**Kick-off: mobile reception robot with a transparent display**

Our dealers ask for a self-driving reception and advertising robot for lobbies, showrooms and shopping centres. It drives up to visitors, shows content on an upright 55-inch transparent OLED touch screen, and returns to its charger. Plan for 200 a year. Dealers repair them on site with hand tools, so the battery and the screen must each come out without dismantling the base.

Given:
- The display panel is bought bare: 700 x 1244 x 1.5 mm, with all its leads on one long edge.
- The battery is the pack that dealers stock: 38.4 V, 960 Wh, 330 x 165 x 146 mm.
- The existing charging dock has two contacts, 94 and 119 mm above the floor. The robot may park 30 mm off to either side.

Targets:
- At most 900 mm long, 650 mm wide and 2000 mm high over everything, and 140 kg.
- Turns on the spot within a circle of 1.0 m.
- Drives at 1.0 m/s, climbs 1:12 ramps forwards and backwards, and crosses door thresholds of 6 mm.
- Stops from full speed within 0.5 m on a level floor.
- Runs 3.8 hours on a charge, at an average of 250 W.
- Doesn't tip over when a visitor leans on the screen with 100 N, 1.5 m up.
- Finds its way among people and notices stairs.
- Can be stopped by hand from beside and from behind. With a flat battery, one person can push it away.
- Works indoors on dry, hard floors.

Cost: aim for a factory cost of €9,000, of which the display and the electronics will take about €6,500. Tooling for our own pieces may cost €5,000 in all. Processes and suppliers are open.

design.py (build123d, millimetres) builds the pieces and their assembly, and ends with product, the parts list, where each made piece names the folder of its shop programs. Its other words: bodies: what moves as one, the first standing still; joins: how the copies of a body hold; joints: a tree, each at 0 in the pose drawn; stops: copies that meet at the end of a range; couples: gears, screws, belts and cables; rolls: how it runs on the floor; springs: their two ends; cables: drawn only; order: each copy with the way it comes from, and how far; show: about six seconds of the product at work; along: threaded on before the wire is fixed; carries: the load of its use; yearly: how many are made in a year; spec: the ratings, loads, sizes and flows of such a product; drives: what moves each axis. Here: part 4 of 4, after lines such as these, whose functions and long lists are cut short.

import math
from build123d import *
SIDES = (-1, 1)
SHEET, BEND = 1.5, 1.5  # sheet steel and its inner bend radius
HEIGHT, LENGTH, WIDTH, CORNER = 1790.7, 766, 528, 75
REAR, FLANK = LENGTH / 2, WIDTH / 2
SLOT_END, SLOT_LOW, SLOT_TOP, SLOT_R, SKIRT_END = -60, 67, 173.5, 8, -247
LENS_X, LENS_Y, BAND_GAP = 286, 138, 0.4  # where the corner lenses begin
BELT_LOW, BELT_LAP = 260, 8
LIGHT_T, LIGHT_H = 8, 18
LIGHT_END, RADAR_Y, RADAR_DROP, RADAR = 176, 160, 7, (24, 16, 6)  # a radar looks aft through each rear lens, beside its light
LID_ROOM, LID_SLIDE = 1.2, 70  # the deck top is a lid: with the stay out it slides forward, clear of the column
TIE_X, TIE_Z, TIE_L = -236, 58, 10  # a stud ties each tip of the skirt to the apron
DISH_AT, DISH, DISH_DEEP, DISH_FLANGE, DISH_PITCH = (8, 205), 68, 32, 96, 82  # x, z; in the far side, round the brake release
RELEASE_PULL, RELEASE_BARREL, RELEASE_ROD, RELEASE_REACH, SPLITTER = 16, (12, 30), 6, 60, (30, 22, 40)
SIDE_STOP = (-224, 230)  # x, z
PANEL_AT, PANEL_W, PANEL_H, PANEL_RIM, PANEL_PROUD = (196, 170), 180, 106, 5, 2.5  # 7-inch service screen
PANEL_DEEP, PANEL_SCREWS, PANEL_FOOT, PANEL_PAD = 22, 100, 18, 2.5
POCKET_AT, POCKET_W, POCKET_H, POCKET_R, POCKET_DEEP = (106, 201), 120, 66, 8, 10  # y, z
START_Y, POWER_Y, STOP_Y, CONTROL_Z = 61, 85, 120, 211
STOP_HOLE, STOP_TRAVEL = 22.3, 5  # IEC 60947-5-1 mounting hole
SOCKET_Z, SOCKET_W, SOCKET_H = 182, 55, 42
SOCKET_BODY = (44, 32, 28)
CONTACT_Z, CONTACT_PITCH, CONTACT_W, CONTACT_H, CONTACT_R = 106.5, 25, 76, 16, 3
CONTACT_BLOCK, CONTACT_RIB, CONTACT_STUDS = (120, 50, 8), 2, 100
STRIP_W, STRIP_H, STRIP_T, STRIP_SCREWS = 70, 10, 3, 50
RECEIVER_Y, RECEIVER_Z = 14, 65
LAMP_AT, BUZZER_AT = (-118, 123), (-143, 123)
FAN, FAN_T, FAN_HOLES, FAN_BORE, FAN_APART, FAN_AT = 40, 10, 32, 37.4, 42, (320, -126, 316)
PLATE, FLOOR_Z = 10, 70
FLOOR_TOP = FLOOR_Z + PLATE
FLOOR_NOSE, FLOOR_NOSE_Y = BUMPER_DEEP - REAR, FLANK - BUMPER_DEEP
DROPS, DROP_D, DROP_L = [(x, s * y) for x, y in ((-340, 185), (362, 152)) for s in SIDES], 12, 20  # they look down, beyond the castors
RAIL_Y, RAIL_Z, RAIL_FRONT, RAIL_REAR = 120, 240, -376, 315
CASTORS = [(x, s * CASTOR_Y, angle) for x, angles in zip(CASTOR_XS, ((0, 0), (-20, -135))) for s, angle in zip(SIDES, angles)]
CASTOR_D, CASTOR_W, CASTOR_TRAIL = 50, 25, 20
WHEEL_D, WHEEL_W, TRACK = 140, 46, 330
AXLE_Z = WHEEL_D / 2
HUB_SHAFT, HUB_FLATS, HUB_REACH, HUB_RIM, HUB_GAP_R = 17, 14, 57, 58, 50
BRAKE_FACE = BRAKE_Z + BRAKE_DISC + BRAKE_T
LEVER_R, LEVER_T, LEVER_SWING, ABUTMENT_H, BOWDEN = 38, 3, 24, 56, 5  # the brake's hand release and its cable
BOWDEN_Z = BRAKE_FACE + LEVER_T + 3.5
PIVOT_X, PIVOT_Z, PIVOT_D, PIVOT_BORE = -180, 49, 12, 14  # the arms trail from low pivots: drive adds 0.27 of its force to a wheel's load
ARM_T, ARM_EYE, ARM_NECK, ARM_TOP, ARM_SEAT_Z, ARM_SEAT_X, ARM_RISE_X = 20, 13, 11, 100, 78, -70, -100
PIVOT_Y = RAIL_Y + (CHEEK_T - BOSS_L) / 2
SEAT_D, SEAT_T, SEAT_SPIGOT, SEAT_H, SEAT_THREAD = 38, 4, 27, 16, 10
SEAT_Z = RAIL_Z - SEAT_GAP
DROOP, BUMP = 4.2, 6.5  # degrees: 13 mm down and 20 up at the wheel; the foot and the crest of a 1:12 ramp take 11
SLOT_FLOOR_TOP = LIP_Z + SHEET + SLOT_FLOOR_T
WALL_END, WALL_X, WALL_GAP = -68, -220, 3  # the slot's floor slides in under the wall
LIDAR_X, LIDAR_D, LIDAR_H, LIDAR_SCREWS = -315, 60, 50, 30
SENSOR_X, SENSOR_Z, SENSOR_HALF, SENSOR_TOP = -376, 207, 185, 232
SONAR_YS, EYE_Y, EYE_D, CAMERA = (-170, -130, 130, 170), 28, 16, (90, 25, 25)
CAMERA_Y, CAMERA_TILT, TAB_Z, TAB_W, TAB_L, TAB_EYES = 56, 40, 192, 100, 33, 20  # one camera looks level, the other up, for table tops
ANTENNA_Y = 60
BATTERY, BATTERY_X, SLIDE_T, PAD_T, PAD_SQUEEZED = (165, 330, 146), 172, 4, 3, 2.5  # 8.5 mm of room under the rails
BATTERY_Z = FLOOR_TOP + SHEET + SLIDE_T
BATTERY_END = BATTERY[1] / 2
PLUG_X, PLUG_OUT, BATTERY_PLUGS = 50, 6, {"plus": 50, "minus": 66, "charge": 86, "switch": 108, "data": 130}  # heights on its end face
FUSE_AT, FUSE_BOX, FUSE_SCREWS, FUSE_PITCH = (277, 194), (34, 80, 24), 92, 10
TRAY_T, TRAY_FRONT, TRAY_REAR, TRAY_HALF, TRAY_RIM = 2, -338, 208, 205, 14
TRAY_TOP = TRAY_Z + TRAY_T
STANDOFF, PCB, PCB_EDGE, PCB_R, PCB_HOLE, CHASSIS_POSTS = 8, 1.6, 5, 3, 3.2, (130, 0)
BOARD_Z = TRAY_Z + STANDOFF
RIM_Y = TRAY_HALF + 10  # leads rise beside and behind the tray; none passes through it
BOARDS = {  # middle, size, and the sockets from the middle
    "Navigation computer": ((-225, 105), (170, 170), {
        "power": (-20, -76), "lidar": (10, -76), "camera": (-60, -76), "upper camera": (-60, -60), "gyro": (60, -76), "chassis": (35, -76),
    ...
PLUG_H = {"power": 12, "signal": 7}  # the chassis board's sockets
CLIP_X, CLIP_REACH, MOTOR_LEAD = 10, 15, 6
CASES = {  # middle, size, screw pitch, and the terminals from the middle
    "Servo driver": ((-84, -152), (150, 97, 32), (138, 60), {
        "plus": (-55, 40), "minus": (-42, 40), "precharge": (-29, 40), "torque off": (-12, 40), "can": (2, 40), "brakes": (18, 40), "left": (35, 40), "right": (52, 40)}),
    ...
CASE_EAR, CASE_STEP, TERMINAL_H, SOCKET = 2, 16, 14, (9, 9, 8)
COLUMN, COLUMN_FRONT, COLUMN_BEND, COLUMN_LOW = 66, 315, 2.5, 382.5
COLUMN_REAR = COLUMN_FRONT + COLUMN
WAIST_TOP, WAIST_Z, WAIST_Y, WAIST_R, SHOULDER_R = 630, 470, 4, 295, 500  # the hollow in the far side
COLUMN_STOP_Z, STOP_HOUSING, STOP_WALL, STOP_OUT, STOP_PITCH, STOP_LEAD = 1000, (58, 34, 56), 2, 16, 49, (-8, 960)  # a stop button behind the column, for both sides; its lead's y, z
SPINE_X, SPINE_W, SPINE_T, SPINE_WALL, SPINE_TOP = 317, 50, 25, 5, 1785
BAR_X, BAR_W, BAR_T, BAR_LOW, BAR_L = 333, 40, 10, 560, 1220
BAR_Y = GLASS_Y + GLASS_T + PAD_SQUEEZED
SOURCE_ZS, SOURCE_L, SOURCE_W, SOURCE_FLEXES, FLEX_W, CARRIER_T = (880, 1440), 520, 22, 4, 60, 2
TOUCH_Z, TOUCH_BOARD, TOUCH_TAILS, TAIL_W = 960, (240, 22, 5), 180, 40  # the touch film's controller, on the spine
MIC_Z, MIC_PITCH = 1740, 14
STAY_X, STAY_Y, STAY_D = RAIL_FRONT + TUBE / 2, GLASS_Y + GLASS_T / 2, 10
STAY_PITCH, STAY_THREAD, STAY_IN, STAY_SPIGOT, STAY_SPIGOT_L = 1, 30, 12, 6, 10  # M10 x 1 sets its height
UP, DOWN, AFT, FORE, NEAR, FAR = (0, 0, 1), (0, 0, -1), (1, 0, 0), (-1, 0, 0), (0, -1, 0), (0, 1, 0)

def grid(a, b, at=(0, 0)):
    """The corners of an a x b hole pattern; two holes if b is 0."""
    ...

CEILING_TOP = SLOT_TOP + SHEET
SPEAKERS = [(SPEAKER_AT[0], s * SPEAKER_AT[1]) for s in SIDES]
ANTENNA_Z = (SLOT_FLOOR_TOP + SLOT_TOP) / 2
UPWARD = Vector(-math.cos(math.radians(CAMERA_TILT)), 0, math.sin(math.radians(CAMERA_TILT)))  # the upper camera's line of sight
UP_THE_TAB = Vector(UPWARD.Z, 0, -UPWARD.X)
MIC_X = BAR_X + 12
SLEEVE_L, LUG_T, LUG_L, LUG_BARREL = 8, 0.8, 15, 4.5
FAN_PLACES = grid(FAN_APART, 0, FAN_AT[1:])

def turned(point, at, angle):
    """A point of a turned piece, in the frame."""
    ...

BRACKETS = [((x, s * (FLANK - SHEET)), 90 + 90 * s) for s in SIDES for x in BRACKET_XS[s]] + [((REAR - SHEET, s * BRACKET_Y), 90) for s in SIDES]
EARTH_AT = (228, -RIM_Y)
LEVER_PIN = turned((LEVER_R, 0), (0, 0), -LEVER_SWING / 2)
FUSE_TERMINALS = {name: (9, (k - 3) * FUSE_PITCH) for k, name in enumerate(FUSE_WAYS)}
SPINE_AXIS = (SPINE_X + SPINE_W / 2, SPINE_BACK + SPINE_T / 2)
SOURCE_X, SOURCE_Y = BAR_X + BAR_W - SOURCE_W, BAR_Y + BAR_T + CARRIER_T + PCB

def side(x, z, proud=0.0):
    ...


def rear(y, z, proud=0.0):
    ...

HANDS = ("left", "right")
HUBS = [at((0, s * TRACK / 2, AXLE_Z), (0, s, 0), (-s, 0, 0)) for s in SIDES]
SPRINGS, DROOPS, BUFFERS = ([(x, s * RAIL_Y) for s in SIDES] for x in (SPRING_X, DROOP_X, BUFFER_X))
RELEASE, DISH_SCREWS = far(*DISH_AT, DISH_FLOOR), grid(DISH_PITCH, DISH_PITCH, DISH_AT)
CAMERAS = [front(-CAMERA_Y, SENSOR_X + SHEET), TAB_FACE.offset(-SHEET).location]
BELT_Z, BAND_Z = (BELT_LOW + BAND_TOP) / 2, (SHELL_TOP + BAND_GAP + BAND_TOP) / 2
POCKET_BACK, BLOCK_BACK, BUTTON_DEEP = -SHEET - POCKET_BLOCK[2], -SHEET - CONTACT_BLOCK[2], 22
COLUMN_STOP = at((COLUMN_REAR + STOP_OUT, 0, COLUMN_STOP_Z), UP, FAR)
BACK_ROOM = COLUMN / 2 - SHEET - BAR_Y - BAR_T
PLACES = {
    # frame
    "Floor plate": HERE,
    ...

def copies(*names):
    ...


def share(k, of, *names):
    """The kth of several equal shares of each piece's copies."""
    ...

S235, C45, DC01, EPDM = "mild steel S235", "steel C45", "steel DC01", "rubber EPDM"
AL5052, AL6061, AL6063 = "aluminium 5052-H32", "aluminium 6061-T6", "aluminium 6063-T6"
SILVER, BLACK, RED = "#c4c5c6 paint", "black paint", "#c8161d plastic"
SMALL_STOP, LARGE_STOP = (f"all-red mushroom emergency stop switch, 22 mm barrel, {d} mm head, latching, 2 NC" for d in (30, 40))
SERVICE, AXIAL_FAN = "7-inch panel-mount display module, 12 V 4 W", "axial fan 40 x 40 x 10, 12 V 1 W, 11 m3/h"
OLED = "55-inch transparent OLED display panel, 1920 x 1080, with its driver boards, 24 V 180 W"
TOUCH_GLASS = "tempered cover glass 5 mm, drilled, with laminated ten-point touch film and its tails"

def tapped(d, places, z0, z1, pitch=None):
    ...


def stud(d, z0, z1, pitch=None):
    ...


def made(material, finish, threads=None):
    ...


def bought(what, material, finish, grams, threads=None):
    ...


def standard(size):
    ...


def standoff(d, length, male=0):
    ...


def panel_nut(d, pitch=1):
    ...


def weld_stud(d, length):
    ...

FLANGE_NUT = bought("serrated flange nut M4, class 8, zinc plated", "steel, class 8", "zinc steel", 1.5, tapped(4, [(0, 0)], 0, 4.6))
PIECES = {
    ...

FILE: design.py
    "Servo driver": bought("two-channel hub servo driver 24 to 48 V, 15 A a channel, 30 A peak, CAN, with safe torque off, brake terminals, chopper and resistor", "aluminium", "black paint", 450),
    "Panel converter": bought("DC-DC converter 30 to 60 V in, 24 V 10 A out, with remote off", "aluminium", "aluminium", 720),
    "Computer converter": bought("DC-DC converter 30 to 60 V in, 12 V 6 A out", "aluminium", "aluminium", 350),
    "Contactor": bought("DC contactor relay 60 V 50 A with mirror contact, coil 12 V 0.3 A", "pbt", "black plastic", 190),
    "Safety relay": bought("two-channel safety relay with monitored start and safety-edge input, 3 NO contacts 60 V 3 A, 12 V 2 W", "pa6", "#d9b310 plastic", 170),
    # shell
    "Shell": made(DC01, SILVER),
    "Side belt": made(DC01, SILVER),
    "End belt": made(DC01, SILVER),
    "Shell bracket": made(DC01, SILVER),
    "Bracket nut": standard("CLINCH M4"),
    "Shell washer": standard("ISO7089 M4"),
    "Shell screw": standard("ISO7380 M4x16"),
    "Tie stud": weld_stud(4, TIE_L),
    "Door nut": standard("CLINCH M4"),
    "Door": made(DC01, SILVER),
    "Door screw": standard("ISO7380 M4x6"),
    "Side band": made(AL5052, SILVER),
    "End band": made(AL5052, SILVER),
    "Corner lens": made("acrylic", "white plastic"),
    "Corner light": bought("flexible LED light strip 12 V 2 W, self-adhesive", "silicone", "white plastic", 25),
    "Deck seal": bought("self-adhesive EPDM foam sealing strip 6 x 5", "foam rubber", "black rubber", 20),
    "Stop guard": bought("guard hood for a 22 mm stop button", "pc", "white plastic", 5),
    "Side stop body": bought(SMALL_STOP, "pa6", RED, 14, stud(22, -0.5, -13, 1.5)),
    "Side stop head": bought(SMALL_STOP, "pa6", RED, 9),
    "Side stop nut": bought(SMALL_STOP, "pa6", "grey plastic", 4, tapped(22, [(0, 0)], 0, 6, 1.5)),
    "Side stop contacts": bought(SMALL_STOP, "pa6", "grey plastic", 28),
    "Service screen": bought(SERVICE, "abs", "#0c0c0c plastic", 330, tapped(4, grid(PANEL_SCREWS, 0), -PANEL_DEEP, 9 - PANEL_DEEP)),
    "Service glass": bought(SERVICE, "glass", "#2c2c2a plastic", 45),
    "Screen bracket": made(DC01, BLACK),
    "Screen pad": standard("FOOT 14x3"),
    "Screen screw": standard("ISO7380 M4x8"),
    "Pocket stud": weld_stud(4, 20),
    "Block stud": weld_stud(4, 16),
    "Fan stud": weld_stud(3, 12),
    "Control pocket": made(AL6061, SILVER),
    "Pocket nut": FLANGE_NUT,
    "Rear stop body": bought(LARGE_STOP, "pa6", RED, 14, stud(22, -0.5, -13, 1.5)),
    "Rear stop head": bought(LARGE_STOP, "pa6", RED, 14),
    "Rear stop nut": bought(LARGE_STOP, "pa6", "grey plastic", 4, tapped(22, [(0, 0)], 0, 6, 1.5)),
    "Rear stop contacts": bought(LARGE_STOP, "pa6", "grey plastic", 28),
    "Power button": bought("latching push button switch 19 mm, 5 A", "aluminium", RED, 18, stud(19, 0, -14, 1)),
    "Power nut": panel_nut(19),
    "Start button": bought("momentary push button switch 12 mm, 2 A", "stainless steel", "dark grey plastic", 8, stud(12, 0, -12, 1)),
    "Start nut": panel_nut(12),
    "Charge socket": bought("snap-in charging socket with flap and pilot contact, 60 V 10 A", "pa6", "black plastic", 40),
    "Contact block": made("acetal (POM)", "black plastic"),
    "Block nut": FLANGE_NUT,
    "Dock contact": made("copper", "#1c1c1e nickel"),
    "Contact screw": standard("ISO7380 M3x10"),
    "Terminal sleeve": bought("brass spacer sleeve 3.2 x 6 x 8, tin plated", "brass", "nickel", 1.4),
    "Dock lug": bought("crimp ring terminal 1.5 mm2, M3", "copper", "nickel", 0.8),
    "Terminal washer": standard("DIN137 M3"),
    "Terminal screw": standard("ISO7380 M3x12"),
    "Dock receiver": bought("infrared docking sensor M16, 5 V 0.1 W", "pc", "black plastic", 9, stud(16, 0, -12, 1)),
    "Receiver nut": panel_nut(16),
    "Charge lamp": bought("LED signal lamp 8 mm, 12 V 0.1 W", "pc", "black plastic", 4, stud(8, 0, -12, 0.75)),
    "Lamp nut": panel_nut(8, 0.75),
    "Fan gasket": made(EPDM, "black rubber"),
    "Duct back": made(AL5052, "aluminium"),
    "Duct side": made(AL5052, "aluminium"),
    "Duct front": made(AL5052, "aluminium"),
    "Fan frame": bought(AXIAL_FAN, "pbt", "black plastic", 9),
    "Fan rotor": bought(AXIAL_FAN, "pbt", "dark grey plastic", 6),
    "Fan screw": standard("TAPPING 2.9x16"),
    "Fan nut": standard("ISO10511 M3"),
    # column root and deck
    "Foot dowel": standard("ISO2338 8x20"),
    "Column foot": made(S235, BLACK),
    "Spine": made(S235, BLACK),
    "Doubler": made(S235, BLACK),
    "Short skirt post": made(S235, BLACK),
    "Foot bolt": standard("ISO4762 M10x20"),
    "Deck top": made(DC01, SILVER),
    "Deck skirt": made(DC01, SILVER),
    "Deck rib": made(DC01, SILVER),
    "Lid hook": made(DC01, SILVER),
    "Hook pad": bought("self-adhesive EPDM foam strip 14 x 5 with a PE slip skin, 46 long, one end bevelled", "foam rubber", "black rubber", 0.5),
    "Lid seal": bought("self-adhesive hollow EPDM sealing profile 4 x 4", EPDM, "black rubber", 25),
    "Skirt former": made(DC01, SILVER),
    "Skirt washer": standard("ISO7089 M6"),
    "Skirt screw": standard("ISO4762 M6x12"),
    "Stay": made("alloy steel 42CrMo4", "nickel", stud(STAY_D, 0, STAY_THREAD, STAY_PITCH)),
    "Stay nut": panel_nut(STAY_D, STAY_PITCH),
    "Stay cap": made(AL6061, "aluminium"),
    "Cap liner": bought("self-adhesive polyurethane tape 10 x 0.5", "polyurethane", "grey plastic", 0.1),
    # screen
    "Setting block": made("ABS", "black plastic"),
    "Glass liner": made(EPDM, "black rubber"),
    "Cover glass": bought(TOUCH_GLASS, "glass", "clear", 11500),
    "Touch tail": {**bought(TOUCH_GLASS, "polyimide", "#c98a1c plastic", 1), "flexible": True},
    "Touch controller": bought("ten-point touch controller module, USB 5 V 0.5 W, on foam tape", "FR4", "green plastic", 25),
    "OLED panel": bought(OLED, "glass", "#a9a9a9 plastic", 3260),
    "Optical bond": bought("optically clear adhesive sheet 0.5 mm", "acrylic adhesive", "clear", 430),
    "Panel flex": {**bought(OLED, "polyimide", "#c98a1c plastic", 1), "flexible": True},
    "Source board": bought(OLED, "FR4", "green plastic", 75),
    "Back glass": bought("tempered glass 3 mm", "glass", "clear", 6500),
    "Top trim": made(AL6063, "aluminium"),
    "Edge trim": made(AL6063, "aluminium"),
    "Glass bush": bought("nylon spacer 5.2 x 10 x 7", "pa6", "white plastic", 0.5),
    "Clamp bar": made(AL6061, "aluminium"),
    "Clamp washer": standard("ISO7089 M5"),
    "Clamp screw": standard("ISO4762 M5x25"),
    "Microphone": bought("microphone array module, USB 5 V 0.5 W, on foam tape", "FR4", "black plastic", 18),
    # column casing
    "Back pillar": standoff(4, BACK_ROOM, 8),
    "Column cover": made(DC01, SILVER),
    "Column cap": made(DC01, SILVER),
    "Stop housing": made(AL6061, SILVER),
    "Housing screw": standard("ISO7380 M4x8"),
    "Column stop body": bought(SMALL_STOP, "pa6", RED, 14, stud(22, -0.5, -13, 1.5)),
    "Column stop head": bought(SMALL_STOP, "pa6", RED, 9),
    "Column stop nut": bought(SMALL_STOP, "pa6", "grey plastic", 4, tapped(22, [(0, 0)], 0, 6, 1.5)),
    "Column stop contacts": bought(SMALL_STOP, "pa6", "grey plastic", 28),
    "Cover washer": bought("plain washer 5.3 x 15 x 1.2, ISO 7093, A2", "stainless steel", "stainless steel", 1.5),
    "Cover screw": {**standard("ISO7380 M5x10"), "finish": "stainless steel"},
    "Column back": made(DC01, SILVER),
    "Column cheek": made(DC01, SILVER),
    "Back screw": standard("ISO7380 M4x8"),
}
for name, piece in PIECES.items():
    if "bought" not in piece:
        piece["folder"] = name.lower().replace(" ", "_")

# ---------------------------------------------------------------- what moves

CASTOR_NAMES = ("front left", "front right", "rear left", "rear right")
HUB_FIXED = ("Hub shaft", "Hub stator", "Hub winding", "Hub encoder", "Hub bearing inner ring", "Hub brake")
HUB_TURNING = ("Hub bearing outer ring", "Hub magnets", "Hub cup", "Hub cover", "Hub tyre", "Hub brake disc")
BODIES, STOPS, COUPLES = {"frame": ["Floor plate-1"], "release handle": ["Release handle-1"]}, [], []
JOINTS = [{"name": "brake release", "type": "slide", "on": "frame", "moves": "release handle", "at": [*RELEASE.position], "axis": FAR,
           "range": [0, RELEASE_PULL], "holds_by": ["Release handle-1", "Release body-1"]}]
for k, (hand, s) in enumerate(zip(HANDS, SIDES)):
    arm, wheel, lever, n = f"{hand} arm", f"{hand} wheel", f"{hand} brake lever", k + 1
    BODIES[arm] = share(k, 2, "Arm", "Pivot sleeve", "Arm bush", "Shaft cap", "Cap screw", "Lower seat screw", *HUB_FIXED) + [f"Spring seat-{n}"]
    BODIES[wheel], BODIES[lever] = share(k, 2, *HUB_TURNING), [f"Brake lever-{n}"]
    # Below 0 the wheel follows a dip in the floor; on a flat floor it stands at 0.
    JOINTS += [{"name": f"{hand} suspension", "type": "hinge", "on": "frame", "moves": arm, "at": [PIVOT_X, s * PIVOT_Y, PIVOT_Z], "axis": NEAR, "range": [-DROOP, BUMP]},
               {"name": wheel, "type": "hinge", "on": arm, "moves": wheel, "at": [0, s * TRACK / 2, AXLE_Z], "axis": NEAR},
               {"name": lever, "type": "hinge", "on": arm, "moves": lever, "at": [0, s * (TRACK / 2 + BRAKE_FACE), AXLE_Z], "axis": [0, s, 0], "range": [0, LEVER_SWING]}]
    COUPLES += [{"follows": lever, "drive": "brake release", "ratio": LEVER_SWING / RELEASE_PULL, "cable": True}]
    STOPS += [{"joint": f"{hand} suspension", "at": -DROOP, "between": [f"Arm-{n}", f"Droop cap-{n}"]},
              {"joint": f"{hand} suspension", "at": BUMP, "between": [f"Arm-{n}", f"Buffer rubber-{n}"]}]
for n, (name, (x, y, angle)) in enumerate(zip(CASTOR_NAMES, CASTORS), 1):
    BODIES[f"{name} fork"], BODIES[f"{name} castor"] = [f"Castor fork-{n}"], [f"Castor wheel-{n}"]
    JOINTS += [{"name": f"{name} swivel", "type": "hinge", "on": "frame", "moves": f"{name} fork", "at": [x, y, FLOOR_Z], "axis": UP},
               {"name": f"{name} castor", "type": "hinge", "on": f"{name} fork", "moves": f"{name} castor",
                "at": [*turned((CASTOR_TRAIL, 0), (x, y), angle), CASTOR_D / 2], "axis": [*turned((0, -1), (0, 0), angle), 0]}]
for name, place, way in (("Side stop", side(*SIDE_STOP), FAR), ("Rear stop", rear(STOP_Y, CONTROL_Z), FORE), ("Column stop", COLUMN_STOP, DOWN)):
    BODIES[f"{name.lower()} head"] = [f"{name} head-1"]
    JOINTS += [{"name": name.lower(), "type": "slide", "on": "frame", "moves": f"{name.lower()} head", "at": [*place.position], "axis": way,
                "range": [0, STOP_TRAVEL], "holds_by": [f"{name} head-1", f"{name} body-1"]}]

# ---------------------------------------------------------------- joins


def each(how, one, *names):
    return [[copy, one, how] for copy in copies(*names)]


def pairs(how, a, b):
    """Joins each copy of a to the copy of b that its share belongs to."""
    return [[copy, other, how] for k, other in enumerate(copies(b)) for copy in share(k, len(PLACES[b]), a)]


JOINS = [
    # MIG fillets on frame and spine
    *each("weld", "Floor plate-1", "Post"), *[[f"Post-{k + 1}", f"Rail-{k % 2 + 1}", "weld"] for k in range(4)],
    *each("weld", "Cross rail-1", "Rail", "Stay post", "Skirt post"), *each("weld", "Column seat-1", "Rail"), *pairs("weld", "Buffer post", "Rail"),
    *each("weld", "Column foot-1", "Spine", "Doubler", "Short skirt post"), *each("weld", "Spine-1", "Doubler"),
    # spot, stud and TIG welds on the sheet metal
    *each("weld", "Slot ceiling-1", "Slot wall", "Sensor bracket"), *each("weld", "Deck top-1", "Deck rib", "Lid hook"),
    *each("weld", "Shell-1", "Side belt", "End belt", "Shell bracket", "Pocket stud", "Block stud", "Fan stud", "Tie stud"), *each("weld", "Column cover-1", "Column cap"),
    *each("weld", "Duct back-1", "Duct side", "Duct front"), *each("weld", "Duct front-1", "Duct side"),  # tacked
    *each("weld", "Column back-1", "Column cheek"), *each("weld", "Deck skirt-1", "Skirt former"),  # stitches of 15 mm every 150, not full seams
    *each("press", "Floor plate-1", "Pivot dowel"), *each("press", "Column seat-1", "Foot dowel"),
    *pairs("press", "Pivot sleeve", "Arm"), *pairs("press", "Arm bush", "Pivot sleeve"),
    *pairs("press", "Rail plug", "Rail"),
    *each("press", "Tray-1", "Board standoff", "Tray nut"), *pairs("press", "Bracket nut", "Shell bracket"), *each("press", "Shell-1", "Door nut", "Dish nut"),  # clinched into the sheet
    *pairs("clamp", "Hub shaft", "Shaft cap"), *each("snap", "Shell-1", "Charge socket"),
    # acrylic transfer tape, on the coated metal
    *pairs("glue", "Side band", "Side belt"), *pairs("glue", "End band", "End belt"), *pairs("glue", "Corner light", "Corner lens"),
    *pairs("glue", "Corner lens", "End belt"), *[[f"Corner lens-{k + 1}", f"Side belt-{k % 2 + 1}", "glue"] for k in range(4)],
    *each("glue", "Deck seal-1", "Side belt", "End belt"), *each("glue", "Slot wall-1", "Antenna"), *pairs("glue", "Lead clip", "Rail"),
    ["Strap pad-1", "Battery cradle-1", "glue"], ["Strap pad-2", "Battery strap-1", "glue"], *each("glue", "Battery cradle-1", "Battery pad", "Side pad"),
    *each("glue", "Doubler-1", "Setting block"), *each("glue", "Screen bracket-1", "Screen pad"),
    *[[liner, base, "glue"] for k, base in enumerate(("Spine-1", "Clamp bar-1")) for liner in share(k, 2, "Glass liner")],
    *[[liner, "Cover glass-1", "glue"] for liner in share(1, 2, "Glass liner")],
    *each("glue", "Clamp bar-1", "Microphone", "Source board"), *each("glue", "Spine-1", "Touch controller"),
    *each("glue", "Deck skirt-1", "Lid seal"), *each("glue", "Stay cap-1", "Cap liner"),
    *each("glue", "Skirt former-1", "Hook pad"), *pairs("glue", "Hold-down pad", "Rail"), *each("glue", "Floor plate-1", "Safety edge"), *each("glue", "Shell-1", "Camera window"),
    *[[radar, lens, "glue"] for radar, lens in zip(copies("Rear radar"), share(1, 2, "Corner lens"))],
    # bonded by the makers of the bought units
    *each("glue", "OLED panel-1", "Panel flex"), *pairs("glue", "Panel flex", "Source board"), *each("glue", "Cover glass-1", "Touch tail"),
    *each("glue", "Service screen-1", "Service glass"), *each("glue", "Media board-1", "Media heat sink"),
    # optical bonding and glazing silicone
    *each("glue", "OLED panel-1", "Optical bond"), ["Optical bond-1", "Cover glass-1", "glue"], ["Optical bond-2", "Back glass-1", "glue"],
    *each("glue", "Cover glass-1", "Top trim", "Edge trim"),
    # The screen is not bonded to the spine: seven screws pass through the cover glass and draw the clamp bar onto it.
]

# ---------------------------------------------------------------- order of assembly


def put(names, way=UP, travel=60):
    """One step. names: a piece with all its copies, or a list of copies."""
    return {"put": copies(names) if isinstance(names, str) else names, "from": way, "travel": travel}


def first(name):
    return {"put": [f"{name}-1"]}


def bring(names, *moves):
    """One step with several moves, from the place outward; each is (way, distance)."""
    return {"put": names, "path": [[c * distance for c in way] for way, distance in moves]}


def group(name, *steps):
    return {"group": name, "steps": list(steps)}


def drive_steps(k):
    n, out, hand = k + 1, (0, SIDES[k], 0), HANDS[k]
    return [
        bring(share(k, 2, "Buffer foot", "Buffer rubber"), (DOWN, 20), (out, 200)),
        put([f"Upper seat screw-{n}"]), *[bring([copy], (DOWN, 38), (out, 200)) for copy in (f"Stud nut-{n}", f"Seat lock nut-{n}", f"Spring seat-{n + 2}")],
        # With the frame upside down the spring stands on its seat, and the pivot's screws draw the arm down on it
        *[bring([copy], (DOWN, 16), (out, 200)) for copy in (f"Spring-{n}", f"Spring seat-{n}")],
        group(f"{hand} arm", {"put": [f"Arm-{n}"]}, put([f"Pivot sleeve-{n}"], (0, -SIDES[k], 0), 30), put([f"Arm bush-{2 * n - 1}"], NEAR, 30), put([f"Arm bush-{2 * n}"], FAR, 30),
              put([f"Pivot block-{n}"]), put([f"Pivot pin-{n}"], (0, -SIDES[k], 0), 120), put([f"Pivot clip-{n}"], DOWN, 30)),
        bring([f"@{hand} arm"], (DOWN, 36), (FORE, 32), (DOWN, 120)), put(share(k, 2, "Pivot screw"), DOWN, 90), put([f"Lower seat screw-{n}"], DOWN, 90),
        group(f"{hand} droop stop", {"put": share(k, 2, "Droop bolt", "Droop cap")}, put([f"Droop nut-{n}"], DOWN, 25)), bring([f"@{hand} droop stop"], (UP, 14), (out, 200)),
        put(share(k, 2, *HUB_FIXED, *HUB_TURNING, "Brake lever"), DOWN, 120), put([f"Shaft cap-{n}"], DOWN, 80), put(share(k, 2, "Cap screw"), DOWN, 80),
    ]


def bracket_steps(n):
    """The nut is clinched in before the bracket is welded to the shell."""
    inward = (*turned((0, 1), (0, 0), BRACKETS[n - 1][1]), 0)
    return [group(f"bracket {n}", {"put": [f"Shell bracket-{n}"]}, put([f"Bracket nut-{n}"])), bring([f"@bracket {n}"], (inward, 20), (UP, 300))]


def from_inside(names, way=FORE):
    """A part that comes down through the shell's open top, and then up to its wall."""
    return bring(copies(*names) if isinstance(names, tuple) else copies(names), (way, 70), (UP, 300))


NUT_WAYS = [math.degrees(math.atan2(y, x)) for x, y in grid(1, 1)] * len(CASTORS)
# Every screw in a tapped steel or aluminium hole goes in with medium thread locker.
# Service: battery and fuses come out through the door; motors drop out below; the lip slides out with the lidar.
# Only for a repair on the tray does the stay come out and the lid slide off; the screen hangs on its screws meanwhile, and every lead is unplugged from above.
ORDER = [
    first("Floor plate"), put("Post"), put("Rail"), *[put([post], (0, s, 0), 200) for post, s in zip(copies("Buffer post"), SIDES)], put("Cross rail"), put("Column seat"), put(copies("Stay post", "Skirt post")),
    *[put(copies("Rail plug")[k::2], way, 30) for k, way in enumerate((FORE, AFT))], put("Pivot dowel", DOWN, 30), put("Foot dowel"), put("Earth screw", UP, 250),
    *[put(share(k, 4, "Castor plate", "Castor fork", "Castor wheel"), DOWN) for k in range(4)], put("Castor screw", UP, 250),
    *[bring([copy], (DOWN, 8), ((*turned((1, 0), (0, 0), angle), 0), 20), (DOWN, 60)) for copy, angle in zip(copies("Castor nut"), NUT_WAYS)],
    *drive_steps(0), *drive_steps(1), put("Drop sensor", DOWN), put("Drop sensor nut"),
    group("hood", first("Slot ceiling"), put("Slot wall", DOWN), put("Sensor bracket"), put("Antenna", FORE, 200),
          put("Speaker"), put("Speaker screw", DOWN, 80), put("Speaker nut"), put("Ultrasonic unit", FORE), bring(copies("Ultrasonic nut"), (AFT, 25), (UP, 80)),
          put(["Camera-1"], AFT), put(share(0, 2, "Camera screw"), FORE), bring(["Camera-2"], (-UPWARD, 7), (AFT, 60)), put(share(1, 2, "Camera screw"), [*UPWARD]),
          put("Hanger"), put("Ceiling screw", DOWN, 80)),
    put(["@hood"], FORE, 400), put("Hanger screw"),
    *[bring([clip], (DOWN, 10), ((0, s, 0), 200)) for name in ("Lead clip", "Hold-down pad") for clip, s in zip(copies(name), SIDES)],
    group("cradle", first("Battery cradle"), put(["Strap pad-1"], FAR, 400), *[put([pad], (-s, 0, 0)) for pad, s in zip(copies("Side pad"), SIDES)]),
    bring(["@cradle"], (UP, 10), (FAR, 450)), put("Cradle screw", UP, 250),
    bring(copies("Battery pad"), (UP, 10), (FAR, 450)), put("Fuse box", UP, 250), put("Fuse box screw", UP, 250),
    *[put(share(k, 4, "Mount foot", "Mount rubber", "Mount top")) for k in range(4)],
    group("tray", first("Tray"), put("Board standoff", DOWN), put("Tray nut", DOWN),
          put(copies("Navigation computer", "Computer heat sink", "Computer fan")), put(copies("Media board", "Media heat sink")),
          put(copies("Timing board", "Audio amplifier", "Gyroscope", "Chassis board")), put("Board screw"), put(copies(*CASES)), put("Case screw")),
    put(["@tray"]), put("Tray screw", UP, 80),
    group("shell", first("Shell"), from_inside(("Door nut", "Dish nut"), NEAR), put("Side belt"), put("End belt"), *[step for n in range(1, len(BRACKETS) + 1) for step in bracket_steps(n)],
          from_inside(("Pocket stud", "Block stud", "Fan stud")), *[bring([stud], ((0, -s, 0), 20), (DOWN, 60)) for stud, s in zip(copies("Tie stud"), SIDES)],
          put("Side band"), put("End band"), put("Corner lens"), put("Corner light"), from_inside("Rear radar"), from_inside("Camera window", AFT), put("Deck seal"),
          put("Stop guard", NEAR), put(copies("Side stop body", "Side stop head"), NEAR), from_inside("Side stop nut", FAR), from_inside("Side stop contacts", FAR),
          put(copies("Service screen", "Service glass"), NEAR),
          group("screen bracket", first("Screen bracket"), put("Screen pad", NEAR)), bring(["@screen bracket"], (FAR, 70), (UP, 300)), from_inside("Screen screw", FAR),
          from_inside("Control pocket"), from_inside("Pocket nut"), put(copies("Power button", "Start button"), AFT), from_inside(("Power nut", "Start nut")),
          put(copies("Rear stop body", "Rear stop head"), AFT), from_inside("Rear stop nut"), from_inside("Rear stop contacts"),
          put(copies("Charge socket", "Dock receiver", "Charge lamp"), AFT), from_inside(("Receiver nut", "Lamp nut")),
          from_inside("Contact block"), from_inside("Block nut"), put("Dock contact", AFT), from_inside("Contact screw"),
          *[from_inside(name) for name in ("Terminal sleeve", "Dock lug", "Terminal washer", "Terminal screw")],
          group("duct", first("Duct back"), put("Duct side", FORE), put("Duct front", FORE), *[put(share(k, 2, "Fan frame", "Fan rotor"), FORE) for k in range(2)], put("Fan screw", FORE)),
          from_inside("Fan gasket"), bring(["@duct"], (FORE, 70), (UP, 300)), bring(copies("Fan nut"), (FORE, 100), (UP, 300))),
    put(["@shell"], UP, 350), put("Shell washer", DOWN, 90), put("Shell screw", DOWN, 90),
    put("Apron", DOWN, 90), put("Apron screw", DOWN, 90), *[bring([nut], ((0, -s, 0), 10), (DOWN, 90)) for nut, s in zip(copies("Tie nut"), SIDES)],
    group("release", first("Release dish"), put(copies("Release body", "Release handle"), FAR), put("Release nut", NEAR), put("Release splitter", NEAR)),
    put(["@release"], FAR, 150), put("Dish screw", FAR),  # its cables go in first, and are hooked to the brakes from below
    put("Safety edge", FORE, 400),  # pressed on from the nose backward, its legs spread
    group("lip", first("Lip"), put("Slot floor"), put("Slot post", DOWN), put("Slot floor screw"), put("Lidar"), put("Lidar screw", DOWN)),
    put(["@lip"], FORE, 400), put("Slot post screw", DOWN, 90),
    group("spine", first("Column foot"), put("Spine"), put("Doubler", FAR), put("Short skirt post")), put(["@spine"], UP, 80), put("Foot bolt", UP, 80),
    group("skirt", first("Deck skirt"), put("Skirt former", DOWN), put("Lid seal"), put("Hook pad", DOWN)), put(["@skirt"], UP, 1500), put("Skirt washer"), put("Skirt screw"),
    group("lid", first("Deck top"), put(copies("Deck rib", "Lid hook"), DOWN, 90)),
    bring(["@lid"], (FORE, LID_SLIDE), (UP, 75), (FAR, 600)),
    group("stay", first("Stay"), put("Stay nut", DOWN)), put(["@stay"]), put("Stay cap"), put("Cap liner"),
    put("Setting block", FAR), put(share(0, 2, "Glass liner"), FAR), put("Touch controller", AFT),
    group("screen", {"put": copies("Cover glass", "Touch tail")}, put(share(1, 2, "Glass liner"), FAR), put("Glass bush", FAR), put("Clamp bar", FAR),
          # each layer is laid face-on, and the stack is pressed under vacuum
          put(["Optical bond-1"], FAR), put(copies("OLED panel", "Panel flex", "Source board"), FAR), put(["Optical bond-2"], FAR), put("Back glass", FAR),
          put("Edge trim", FORE), put("Top trim")),
    bring(["@screen"], (UP, 12), (FAR, 300)), put("Clamp washer", NEAR), put("Clamp screw", NEAR),  # each washer goes in on its screw
    put(copies("Back pillar", "Microphone"), FAR),
    group("cover", first("Column cover"), put("Column cap"),
          group("column stop", first("Stop housing"), put(copies("Column stop body", "Column stop head")),
                bring(copies("Column stop nut"), (DOWN, 12), (FORE, 60)), bring(copies("Column stop contacts"), (DOWN, 3), (FORE, 60))),
          put(["@column stop"], AFT), bring(copies("Housing screw"), (FORE, 12), (FAR, 100))),
    put(["@cover"], NEAR, 300), put("Cover washer", NEAR), put("Cover screw", NEAR),
    group("back", first("Column back"), put("Column cheek", FORE)), put(["@back"], FAR, 300), put("Back screw", FAR),
    put("Battery", FAR, 500), group("strap", first("Battery strap"), put(["Strap pad-2"], NEAR)), bring(["@strap"], (FAR, 200)),
    bring(copies("Strap screw"), (UP, 20), (FAR, 200)), put("Door", FAR), put("Door screw", FAR),
]

# ---------------------------------------------------------------- cables
#
# Supply rails
#   38.4 V, 30 A   battery, whose BMS the power button switches; fuse box; contactor; servo driver
#   38.4 V         fuse box: 10 A to the panel converter, 3 A to the computer converter, 3 A to the chassis board and the brakes
#   43.2 V, 6.5 A  charge socket or dock contacts, each through an ideal diode on the chassis board, a 10 A fuse, and the battery's own charge port;
#                  this works with the robot off or flat and doesn't switch it on; if it is on, the controller turns the panel converter off meanwhile
#   24 V, 8 A      panel converter: timing board, and through it the panel's two source boards
#   12 V, 4 A      computer converter: navigation computer (lidar, two cameras, gyroscope, service screen), media board (touch, amplifier, microphone)
#   12 V, 1.6 A    the chassis board's own regulator: safety relay, contactor coil, four lights, two fans, charge lamp, drop sensors, radars; from it 5 V and 3.3 V for sensors and controller
# Drivers and inputs
#   each hub motor with its Hall sensors and encoder: one channel of the servo driver, 4.5 A rated and 12 A peak, by one lead through the shaft; it brakes with 7 N m at most
#   each brake, 36 V 0.2 A: two cores of that lead, from the driver's brake terminals, which a transistor on the chassis board feeds
#   the three stop buttons, the column's by a plug inside it, and the brake release's switch, in series: two channels of the safety relay; the safety edge: its 8k2 input
#   only the start button resets the relay, and only if the contactor's mirror contact shows that it has opened
#   the safety relay's three contacts: the coils of contactor and precharge relay; the brakes' feed; the driver's safe torque off
#   a stop, switch-off or BMS cut-out: the springs close both brakes, 6 N m a wheel, 0.4 m from 1 m/s; a 1:12 ramp asks 3.5 N m
#   the T-handle in the far side opens both brakes by Bowden cables, with no current; a push of about 30 N then moves the robot, and it can't drive
#   precharge: 22 ohms from the chassis board to the driver's bus; the controller closes the contactor when the bus has 95 % of the battery's voltage
#   charge cord: its plug grounds the socket's pilot, which holds the transistors of contactor and brakes off
#   fans and lights: transistors on the chassis board; ultrasonic units, drop sensors and rear radars: its I2C bus; dock receivers: two inputs; servo driver and the battery's gauge: its CAN
#   a drop sensor that loses the floor, or doesn't answer, makes the controller brake; reversing is held to 0.15 m/s, which stops within 25 of the rear sensors' 57 mm of lead
#   ahead, the level camera watches for drops: it allows more than 0.3 m/s only where it has seen unbroken floor to 1 m before the castors,
#                  and the controller never does near stairs, or anywhere before they are marked on the map


def lead(d, colour, *corners, moving=None, bend=4):
    """A cable along straight runs, with each corner bent to so many diameters or what room there is. moving: the body that its first bend rides on."""
    points = [Vector(*p) for p in corners]
    ways = [(b - a).normalized() for a, b in zip(points, points[1:])]
    runs = [(b - a).length / (1 if k in (0, len(ways) - 1) else 2) for k, (a, b) in enumerate(zip(points, points[1:]))]
    through = [(points[0], ways[0])]
    for k, corner in enumerate(points[1:-1]):
        setback = min(max(bend * d, 12) * math.tan(math.radians(ways[k].get_angle(ways[k + 1])) / 2) + 2, runs[k], runs[k + 1])
        through += [(corner - ways[k] * setback, ways[k]), (corner + ways[k + 1] * setback, ways[k + 1])]
    through.append((points[-1], ways[-1]))
    through = [now for before, now in zip([None, *through], through) if not before or (now[0] - before[0]).length > 0.5]
    return {"d": d, "finish": f"{colour} rubber", "through": [[moving if moving and k < 2 else "frame", [round(c, 2) for c in p], [round(c, 3) for c in way]] for k, (p, way) in enumerate(through)]}


def terminal(unit, name):
    """The top of a socket or terminal on the tray."""
    (x, y), *_, ports = BOARDS[unit] if unit in BOARDS else CASES[unit]
    z = TRAY_TOP + TERMINAL_H if unit in CASES else BOARD_Z + PCB + (SOCKET[2] if unit != CHASSIS else PLUG_H["power" if name in POWER_SOCKETS else "signal"])
    return (x + ports[name][0], y + ports[name][1], z)


def drop(end, z):
    """The last two corners of a cable that comes over the tray at z and down into a terminal."""
    x, y, low = terminal(*end)
    return [(x, y, z), (x, y, low)]


def jumper(d, colour, start, end, z, *by):
    return lead(d, colour, *drop(start, z)[::-1], *((x, y, z) for x, y in by), *drop(end, z))


def riser(x, y, low, end, z):
    """From low, up beside or behind the tray, and over to a terminal."""
    return [(x, y, low), (x, y, z), *drop(end, z)]


def from_front(d, colour, corners, x, end, z, s=-1):
    """From the last of its first corners aft to x, out under a rail, and up beside the tray."""
    _, y, low = corners[-1]
    return lead(d, colour, *corners, *([] if corners[-1][0] == x else [(x, y, low)]), *riser(x, s * RIM_Y, low, end, z))


def from_rear(d, colour, corners, x, y, end, z):
    """From a fitting in the rear face out to a rear corner of the base, which is open from above, and up there."""
    _, across, low = corners[-1]
    return lead(d, colour, *corners, *([] if corners[-1][0] == x else [(x, across, low)]), (x, y, low), (x, y, z), (TRAY_REAR + 50, y, z), *drop(end, z))


def from_fuse(d, colour, way, end, z):
    x, y = (c + o for c, o in zip(FUSE_AT, FUSE_TERMINALS[way]))
    return lead(d, colour, *riser(x, y, FLOOR_TOP + FUSE_BOX[2], end, z))


def from_plug(name, y):
    """The first two corners of a lead from the battery."""
    return [(BATTERY_X + PLUG_X, out, BATTERY_Z + BATTERY_PLUGS[name]) for out in (BATTERY_END + PLUG_OUT, y)]

def motor_lead(s, hand):
    y, rise, z = s * (TRACK / 2 - HUB_REACH), s * 86, RAIL_Z - CLIP_REACH
    loop = [(0, rise, 125), (CLIP_X, s * 20, 150), (CLIP_X, s * 20, z)]  # slack for the arm's swing
    return lead(MOTOR_LEAD, "black", (0, y, AXLE_Z), (0, rise, AXLE_Z), *loop, *riser(CLIP_X, s * RIM_Y, z, (DRIVER, hand), 352), moving=f"{hand} arm")


def release_cable(k, in_line, *by):
    """From the pin of a brake's lever, up through its abutment, and by the corners given through the splitter to the handle's rod. in_line: the y from which it runs straight in."""
    hub, (x, z), y = HUBS[k], DISH_AT, RELEASE.position.Y - RELEASE_BARREL[1] - SPLITTER[2]
    pin, top = ((hub * Pos(*p, BOWDEN_Z)).position for p in ((LEVER_PIN[0], LEVER_PIN[1] + 3), (LEVER_R, ABUTMENT_H)))
    x -= SIDES[k] * (RELEASE_ROD + BOWDEN) / 2
    cable = lead(BOWDEN, "black", top, (top.X, top.Y, z), *((a, b, z) for a, b in by), (x, in_line, z), (x, y, z), moving=f"{HANDS[k]} arm", bend=10)
    cable["through"].insert(0, [f"{HANDS[k]} brake lever", [round(c, 2) for c in pin], UP])
    cable["through"].append(["release handle", [x, RELEASE.position.Y - RELEASE_REACH + BOWDEN, z], FAR])
    return cable


def column_lead(d, colour, start, y, x, end, z):
    """From the side of a board in the column, down behind the clamp bar, and through the deck."""
    behind = BAR_X + BAR_W + 3
    down = [(behind, start[1], start[2]), (behind, start[1], start[2] - 30), (behind, y, start[2] - 70), (behind, y, WAIST_Z)]
    return lead(d, colour, start, *down, (x, y, COLUMN_LOW + 20), (x, y, z), (x, 36, z), *drop(end, z))


CHASSIS, NAVIGATION, DRIVER, SAFETY = "Chassis board", "Navigation computer", "Servo driver", "Safety relay"
POWER_SOCKETS = ("supply", "charge", "dock plus", "dock minus", "charger")
BUTTON_BACK, STOP_BACK = REAR - POCKET_DEEP - BUTTON_DEEP, REAR - POCKET_DEEP - 47
LUG_X = REAR + CONTACT_RIB - STRIP_T - SHEET - SLEEVE_L - (LUG_T + LUG_BARREL) / 2
LIGHT_X, LIGHT_Y = LENS_X + BELT_LAP + 2, FLANK - SHEET - LIGHT_T / 2
LIGHT_REAR, SONAR_BACK = REAR - SHEET - LIGHT_T / 2, SENSOR_X + 24
RADAR_BACK, RADAR_Z = REAR - SHEET - RADAR[2], BAND_Z - RADAR_DROP
UPPER_PLUG = (CAMERAS[1] * Pos(-20, CAMERA[1] / 2, -15)).position
TOUCH_X, COOLER = SPINE_X + SPINE_W + TOUCH_BOARD[2] / 2, PLACES["Computer fan"][0].position
CABLES = [
    # battery, fuses and drives
    *[lead(5, colour, *from_plug(name, y), (BATTERY_X + PLUG_X, y, FLOOR_TOP + 14), (FUSE_AT[0] - FUSE_BOX[0] / 2, y, FLOOR_TOP + 14))
      for colour, name, y in (("red", "plus", 204), ("black", "minus", 214), ("grey", "charge", 224))],
    lead(3, "violet", *from_plug("data", 195), *riser(BATTERY_X + PLUG_X, 195, 260, (CHASSIS, "battery"), 322)[1:]),
    lead(3, "grey", *from_plug("switch", 235), (338, 235, 180), (338, POWER_Y, 180), (338, POWER_Y, CONTROL_Z), (BUTTON_BACK, POWER_Y, CONTROL_Z)),
    from_fuse(5, "red", "drive", ("Contactor", "in"), 350), from_fuse(5, "black", "minus", (DRIVER, "minus"), 344), jumper(5, "red", ("Contactor", "out"), (DRIVER, "plus"), 342),
    *[motor_lead(s, hand) for s, hand in zip(SIDES, HANDS)],
    from_fuse(4, "grey", "board", (CHASSIS, "supply"), 332), jumper(2, "red", (CHASSIS, "precharge"), (DRIVER, "precharge"), 338),
    jumper(3, "violet", (CHASSIS, "can"), (DRIVER, "can"), 326, (-10, -75)), jumper(3, "grey", (CHASSIS, "brakes"), (DRIVER, "brakes"), 320, (0, -75)),
    lead(3, "green", *riser(*EARTH_AT, FLOOR_TOP + 2.75, ("Panel converter", "earth"), 332)),
    # converters
    from_fuse(5, "grey", "panel", ("Panel converter", "in"), 338), jumper(5, "grey", ("Panel converter", "out"), ("Timing board", "power"), 346),
    jumper(2, "grey", (CHASSIS, "remote"), ("Panel converter", "remote"), 316), from_fuse(4, "grey", "computer", ("Computer converter", "in"), 356),
    jumper(4, "grey", ("Computer converter", "computer"), (NAVIGATION, "power"), 328), jumper(3, "grey", ("Computer converter", "media"), ("Media board", "power"), 335, (-235, -20), (-130, 12)),
    # stop circuit
    jumper(3, "yellow", (CHASSIS, "coil"), ("Contactor", "coil"), 320, (-20, -10)), jumper(4, "yellow", (CHASSIS, "safety"), (SAFETY, "board"), 324),
    jumper(3, "yellow", ("Contactor", "mirror"), (SAFETY, "contactor"), 336), jumper(3, "yellow", (DRIVER, "torque off"), (SAFETY, "driver"), 340),
    from_rear(4, "yellow", [(STOP_BACK + 6, STOP_Y + 19, CONTROL_Z)], STOP_BACK + 6, 205, (SAFETY, "rear"), 330),
    column_lead(3, "yellow", (COLUMN_REAR + STOP_OUT - 10, *STOP_LEAD), -4, 364, (SAFETY, "column"), 348),
    lead(4, "yellow", (SIDE_STOP[0] + 19, 40 - FLANK, SIDE_STOP[1]), *riser(-150, -RIM_Y, SIDE_STOP[1], (SAFETY, "side"), 347)),
    from_rear(3, "grey", [(BUTTON_BACK, START_Y, CONTROL_Z), (338, START_Y, CONTROL_Z), (338, START_Y, 172)], 338, 190, (SAFETY, "start"), 324),
    lead(3, "yellow", (SLOT_END - 1, -FLOOR_NOSE_Y - 4, FLOOR_TOP - 3), (SLOT_END + 10, -FLOOR_NOSE_Y, 100), (SLOT_END + 10, -FLOOR_NOSE_Y, 140), *riser(SLOT_END + 10, -RIM_Y, 200, (SAFETY, "edge"), 356)),
    lead(3, "yellow", (DISH_AT[0] + SPLITTER[0] / 2, 185, DISH_AT[1]), (60, 185, DISH_AT[1]), *riser(60, RIM_Y, DISH_AT[1], (SAFETY, "release"), 336)),
    release_cable(0, 90, (30, 20)), release_cable(1, 30, (-100, 135), (-100, 30)),
    # charging, lamps and fans
    from_fuse(5, "grey", "charge", (CHASSIS, "charge"), 330), from_rear(5, "grey", [(REAR - SOCKET_BODY[2], 0, SOCKET_Z)], 334, -180, (CHASSIS, "charger"), 338),
    *[from_rear(4, colour, [(LUG_X, y, CONTACT_Z + s * CONTACT_PITCH / 2) for y in (-LUG_L, -36)], 326 + 3 * s, -188 + 3 * s, (CHASSIS, name), 332)
      for s, colour, name in ((1, "red", "dock plus"), (-1, "black", "dock minus"))],
    *[from_rear(3, "grey", [(REAR - BUTTON_DEEP, s * RECEIVER_Y, RECEIVER_Z), (340, s * RECEIVER_Y, RECEIVER_Z), (340, s * RECEIVER_Y, 140 + 3 * s)], 340, -202 + 2 * s, (CHASSIS, "receivers"), 344 + 2 * s)
      for s in SIDES],
    from_rear(3, "grey", [(REAR - BUTTON_DEEP, *LAMP_AT)], 315, -210, (CHASSIS, "lamp"), 352),
    *[lead(2, "grey", *riser(FAN_AT[0] - FAN_T / 2, y, z + FAN / 2, (CHASSIS, "fans"), 350 + 2 * s)) for s, (y, z) in zip(SIDES, FAN_PLACES)],
    lead(2, "grey", (COOLER.X + FAN / 2, COOLER.Y, COOLER.Z + FAN_T / 2), (COOLER.X + 58, COOLER.Y, COOLER.Z + FAN_T / 2), *drop((NAVIGATION, "fan"), COOLER.Z + FAN_T / 2)),
    *[lead(2, colour, (x, LIGHT_T / 2 - LIGHT_Y, BAND_Z), (x, -225, BAND_Z), (x, -195, 335), *drop((CHASSIS, "lights"), 335)) for colour, x in (("red", LIGHT_X + 4), ("black", LIGHT_X + 8))],
    *[lead(2, colour, (*a, BAND_Z + rise), (*b, BAND_Z + rise)) for colour, rise in (("red", 7), ("black", 4))
      for a, b in (*(((LIGHT_X, s * LIGHT_Y), (-LIGHT_X, s * LIGHT_Y)) for s in SIDES), ((LIGHT_REAR, -LIGHT_END), (LIGHT_REAR, LIGHT_END)))],
    # navigation
    from_front(4, "blue", [(LIDAR_X, 0, SLOT_FLOOR_TOP), (LIDAR_X, 0, 92), (-160, 0, 92), (-160, 0, 200)], -160, (NAVIGATION, "lidar"), 345),
    from_front(4, "black", [(SENSOR_X + SHEET + CAMERA[2], -CAMERA_Y - 20, SENSOR_Z)], -168, (NAVIGATION, "camera"), 332),
    from_front(4, "black", [tuple(UPPER_PLUG), tuple(UPPER_PLUG + UP_THE_TAB * 16)], -197, (NAVIGATION, "upper camera"), 338),
    *[from_front(3, "grey", [(x, y, FLOOR_Z + DROP_L), (x, y, 102), (4 * s - 164, s * 30, 102), (4 * s - 164, s * 30, 187)], 4 * s - 164, (CHASSIS, "drops"), 347 + 2 * s, 1) for s, (x, y) in zip(SIDES, DROPS)],
    *[from_rear(3, "grey", [(x, y, FLOOR_Z + DROP_L), (x, y, 112)], 305, s * 198, (CHASSIS, "drops"), 354 + 2 * s) for s, (x, y) in zip(SIDES, DROPS[2:])],
    *[lead(2, "grey", (RADAR_BACK, s * RADAR_Y, RADAR_Z), (RADAR_BACK - 12, s * RADAR_Y, RADAR_Z), *riser(322, s * 200, RADAR_Z, (CHASSIS, "radars"), 341 + s)) for s in SIDES],
    *[lead(3, "grey", (SONAR_BACK, a, SENSOR_Z), (SONAR_BACK + 15, a, SENSOR_Z), (SONAR_BACK + 15, a, SENSOR_Z + 27), (SONAR_BACK + 15, b, SENSOR_Z + 27), (SONAR_BACK + 15, b, SENSOR_Z), (SONAR_BACK, b, SENSOR_Z))
      for a, b in zip(SONAR_YS, SONAR_YS[1:])],
    from_front(3, "grey", [(SONAR_BACK, SONAR_YS[1], SENSOR_Z - 4)], -176, (CHASSIS, "sonars"), 353),
    *[from_front(2, "black", [(WALL_X - SHEET / 2, s * ANTENNA_Y, ANTENNA_Z), (x, s * ANTENNA_Y, ANTENNA_Z), (x, s * ANTENNA_Y, 190)], x, (NAVIGATION, f"antenna {k}"), 326 + 2 * s)
      for k, s, x in ((1, -1, -189), (2, 1, -183))],
    jumper(3, "black", ("Gyroscope", "host"), (NAVIGATION, "gyro"), 318), jumper(3, "black", (CHASSIS, "host"), (NAVIGATION, "chassis"), 330),
    jumper(4, "blue", (NAVIGATION, "media"), ("Media board", "network"), 326),
    lead(5, "black", (PANEL_AT[0], PANEL_DEEP - FLANK, PANEL_AT[1] + 30), (PANEL_AT[0], -RIM_Y, PANEL_AT[1] + 30), (PANEL_AT[0], -RIM_Y, 357), (120, -80, 357), (-110, 72, 357), *drop((NAVIGATION, "screen"), 357)),
    # video, touch and sound
    jumper(5, "black", ("Media board", "video"), ("Timing board", "video"), 328),
    jumper(3, "grey", ("Media board", "audio"), ("Audio amplifier", "input"), 320),
    *[from_front(3, "grey", [(x + 22.5, y, CEILING_TOP + 27)], -252, ("Audio amplifier", hand), 342, s) for s, hand, (x, y) in zip(SIDES, HANDS, SPEAKERS)],
    *[column_lead(1, "white", (SOURCE_X + 20, SOURCE_Y + 2, z + 15 - SOURCE_L / 2), 3 * k, 350 + 2 * k, ("Timing board", name), 334 + 3 * k) for k, (z, name) in enumerate(zip(SOURCE_ZS, ("lower", "upper")))],
    column_lead(3, "black", (MIC_X + 10, BAR_Y + BAR_T + 2, MIC_Z), 7, 358, ("Media board", "microphone"), 343),
    lead(3, "black", (TOUCH_X, SPINE_AXIS[1], TOUCH_Z - TOUCH_BOARD[0] / 2), (TOUCH_X, SPINE_AXIS[1], 328), (TOUCH_X, 40, 328), *drop(("Media board", "touch"), 328)),
]

product = {
    "name": "Mobile transparent display reception robot",
    "yearly": 200,
    "pieces": PIECES,
    "bodies": BODIES,
    "joins": JOINS,
    "joints": JOINTS,
    "stops": STOPS,
    "couples": COUPLES,
    "springs": [{"copy": f"Spring-{k + 1}", "from": ["frame", [x, y, SEAT_Z - SEAT_T]], "to": [f"{HANDS[k]} arm", [x, y, ARM_TOP + SEAT_T]]} for k, (x, y) in enumerate(SPRINGS)],
    # Direct drive: 822 degrees a second on a 140 mm tyre is 1.0 m/s.
    "drives": [{"joint": f"{hand} wheel", "by": [f"Hub stator-{k + 1}", f"Hub magnets-{k + 1}"], "rated": 5, "peak": 13, "speed": 822, "brake": True} for k, hand in enumerate(HANDS)],
    "rolls": {"along": FORE, "wheels": [["left wheel", "Hub tyre-1"], ["right wheel", "Hub tyre-2"], ["front left castor", "Castor wheel-1"], ["front right castor", "Castor wheel-2"]]},
    "cables": CABLES,
    "order": ORDER,
    "carries": [{"on": ["Cover glass-1"], "newtons": 100, "way": FAR}],  # a visitor who leans on the screen
    "show": [
        {"light": True, "seconds": 0.5},
        {"move": {f"{name} swivel": -angle for name, (_, _, angle) in zip(CASTOR_NAMES, CASTORS) if angle}, "seconds": 0.7},
        {"move": {"roll": 700, "rear left castor": 1604, "rear right castor": 1604}, "seconds": 2},
        {"move": {"left suspension": BUMP, "right suspension": BUMP}, "seconds": 0.4},
        {"move": {"left suspension": 0, "right suspension": 0}, "seconds": 0.4},
        {"move": {f"{name} swivel": 180 - angle for name, (_, _, angle) in zip(CASTOR_NAMES, CASTORS)}, "seconds": 0.7},
        {"move": {"roll": 0, "rear left castor": 3208, "rear right castor": 3208}, "seconds": 2},
    ],
    "spec": {"size": [798, 560, HEIGHT], "grams": 120000, "volts": 38.4, "watts": 250, "run_hours": 3.8},
}
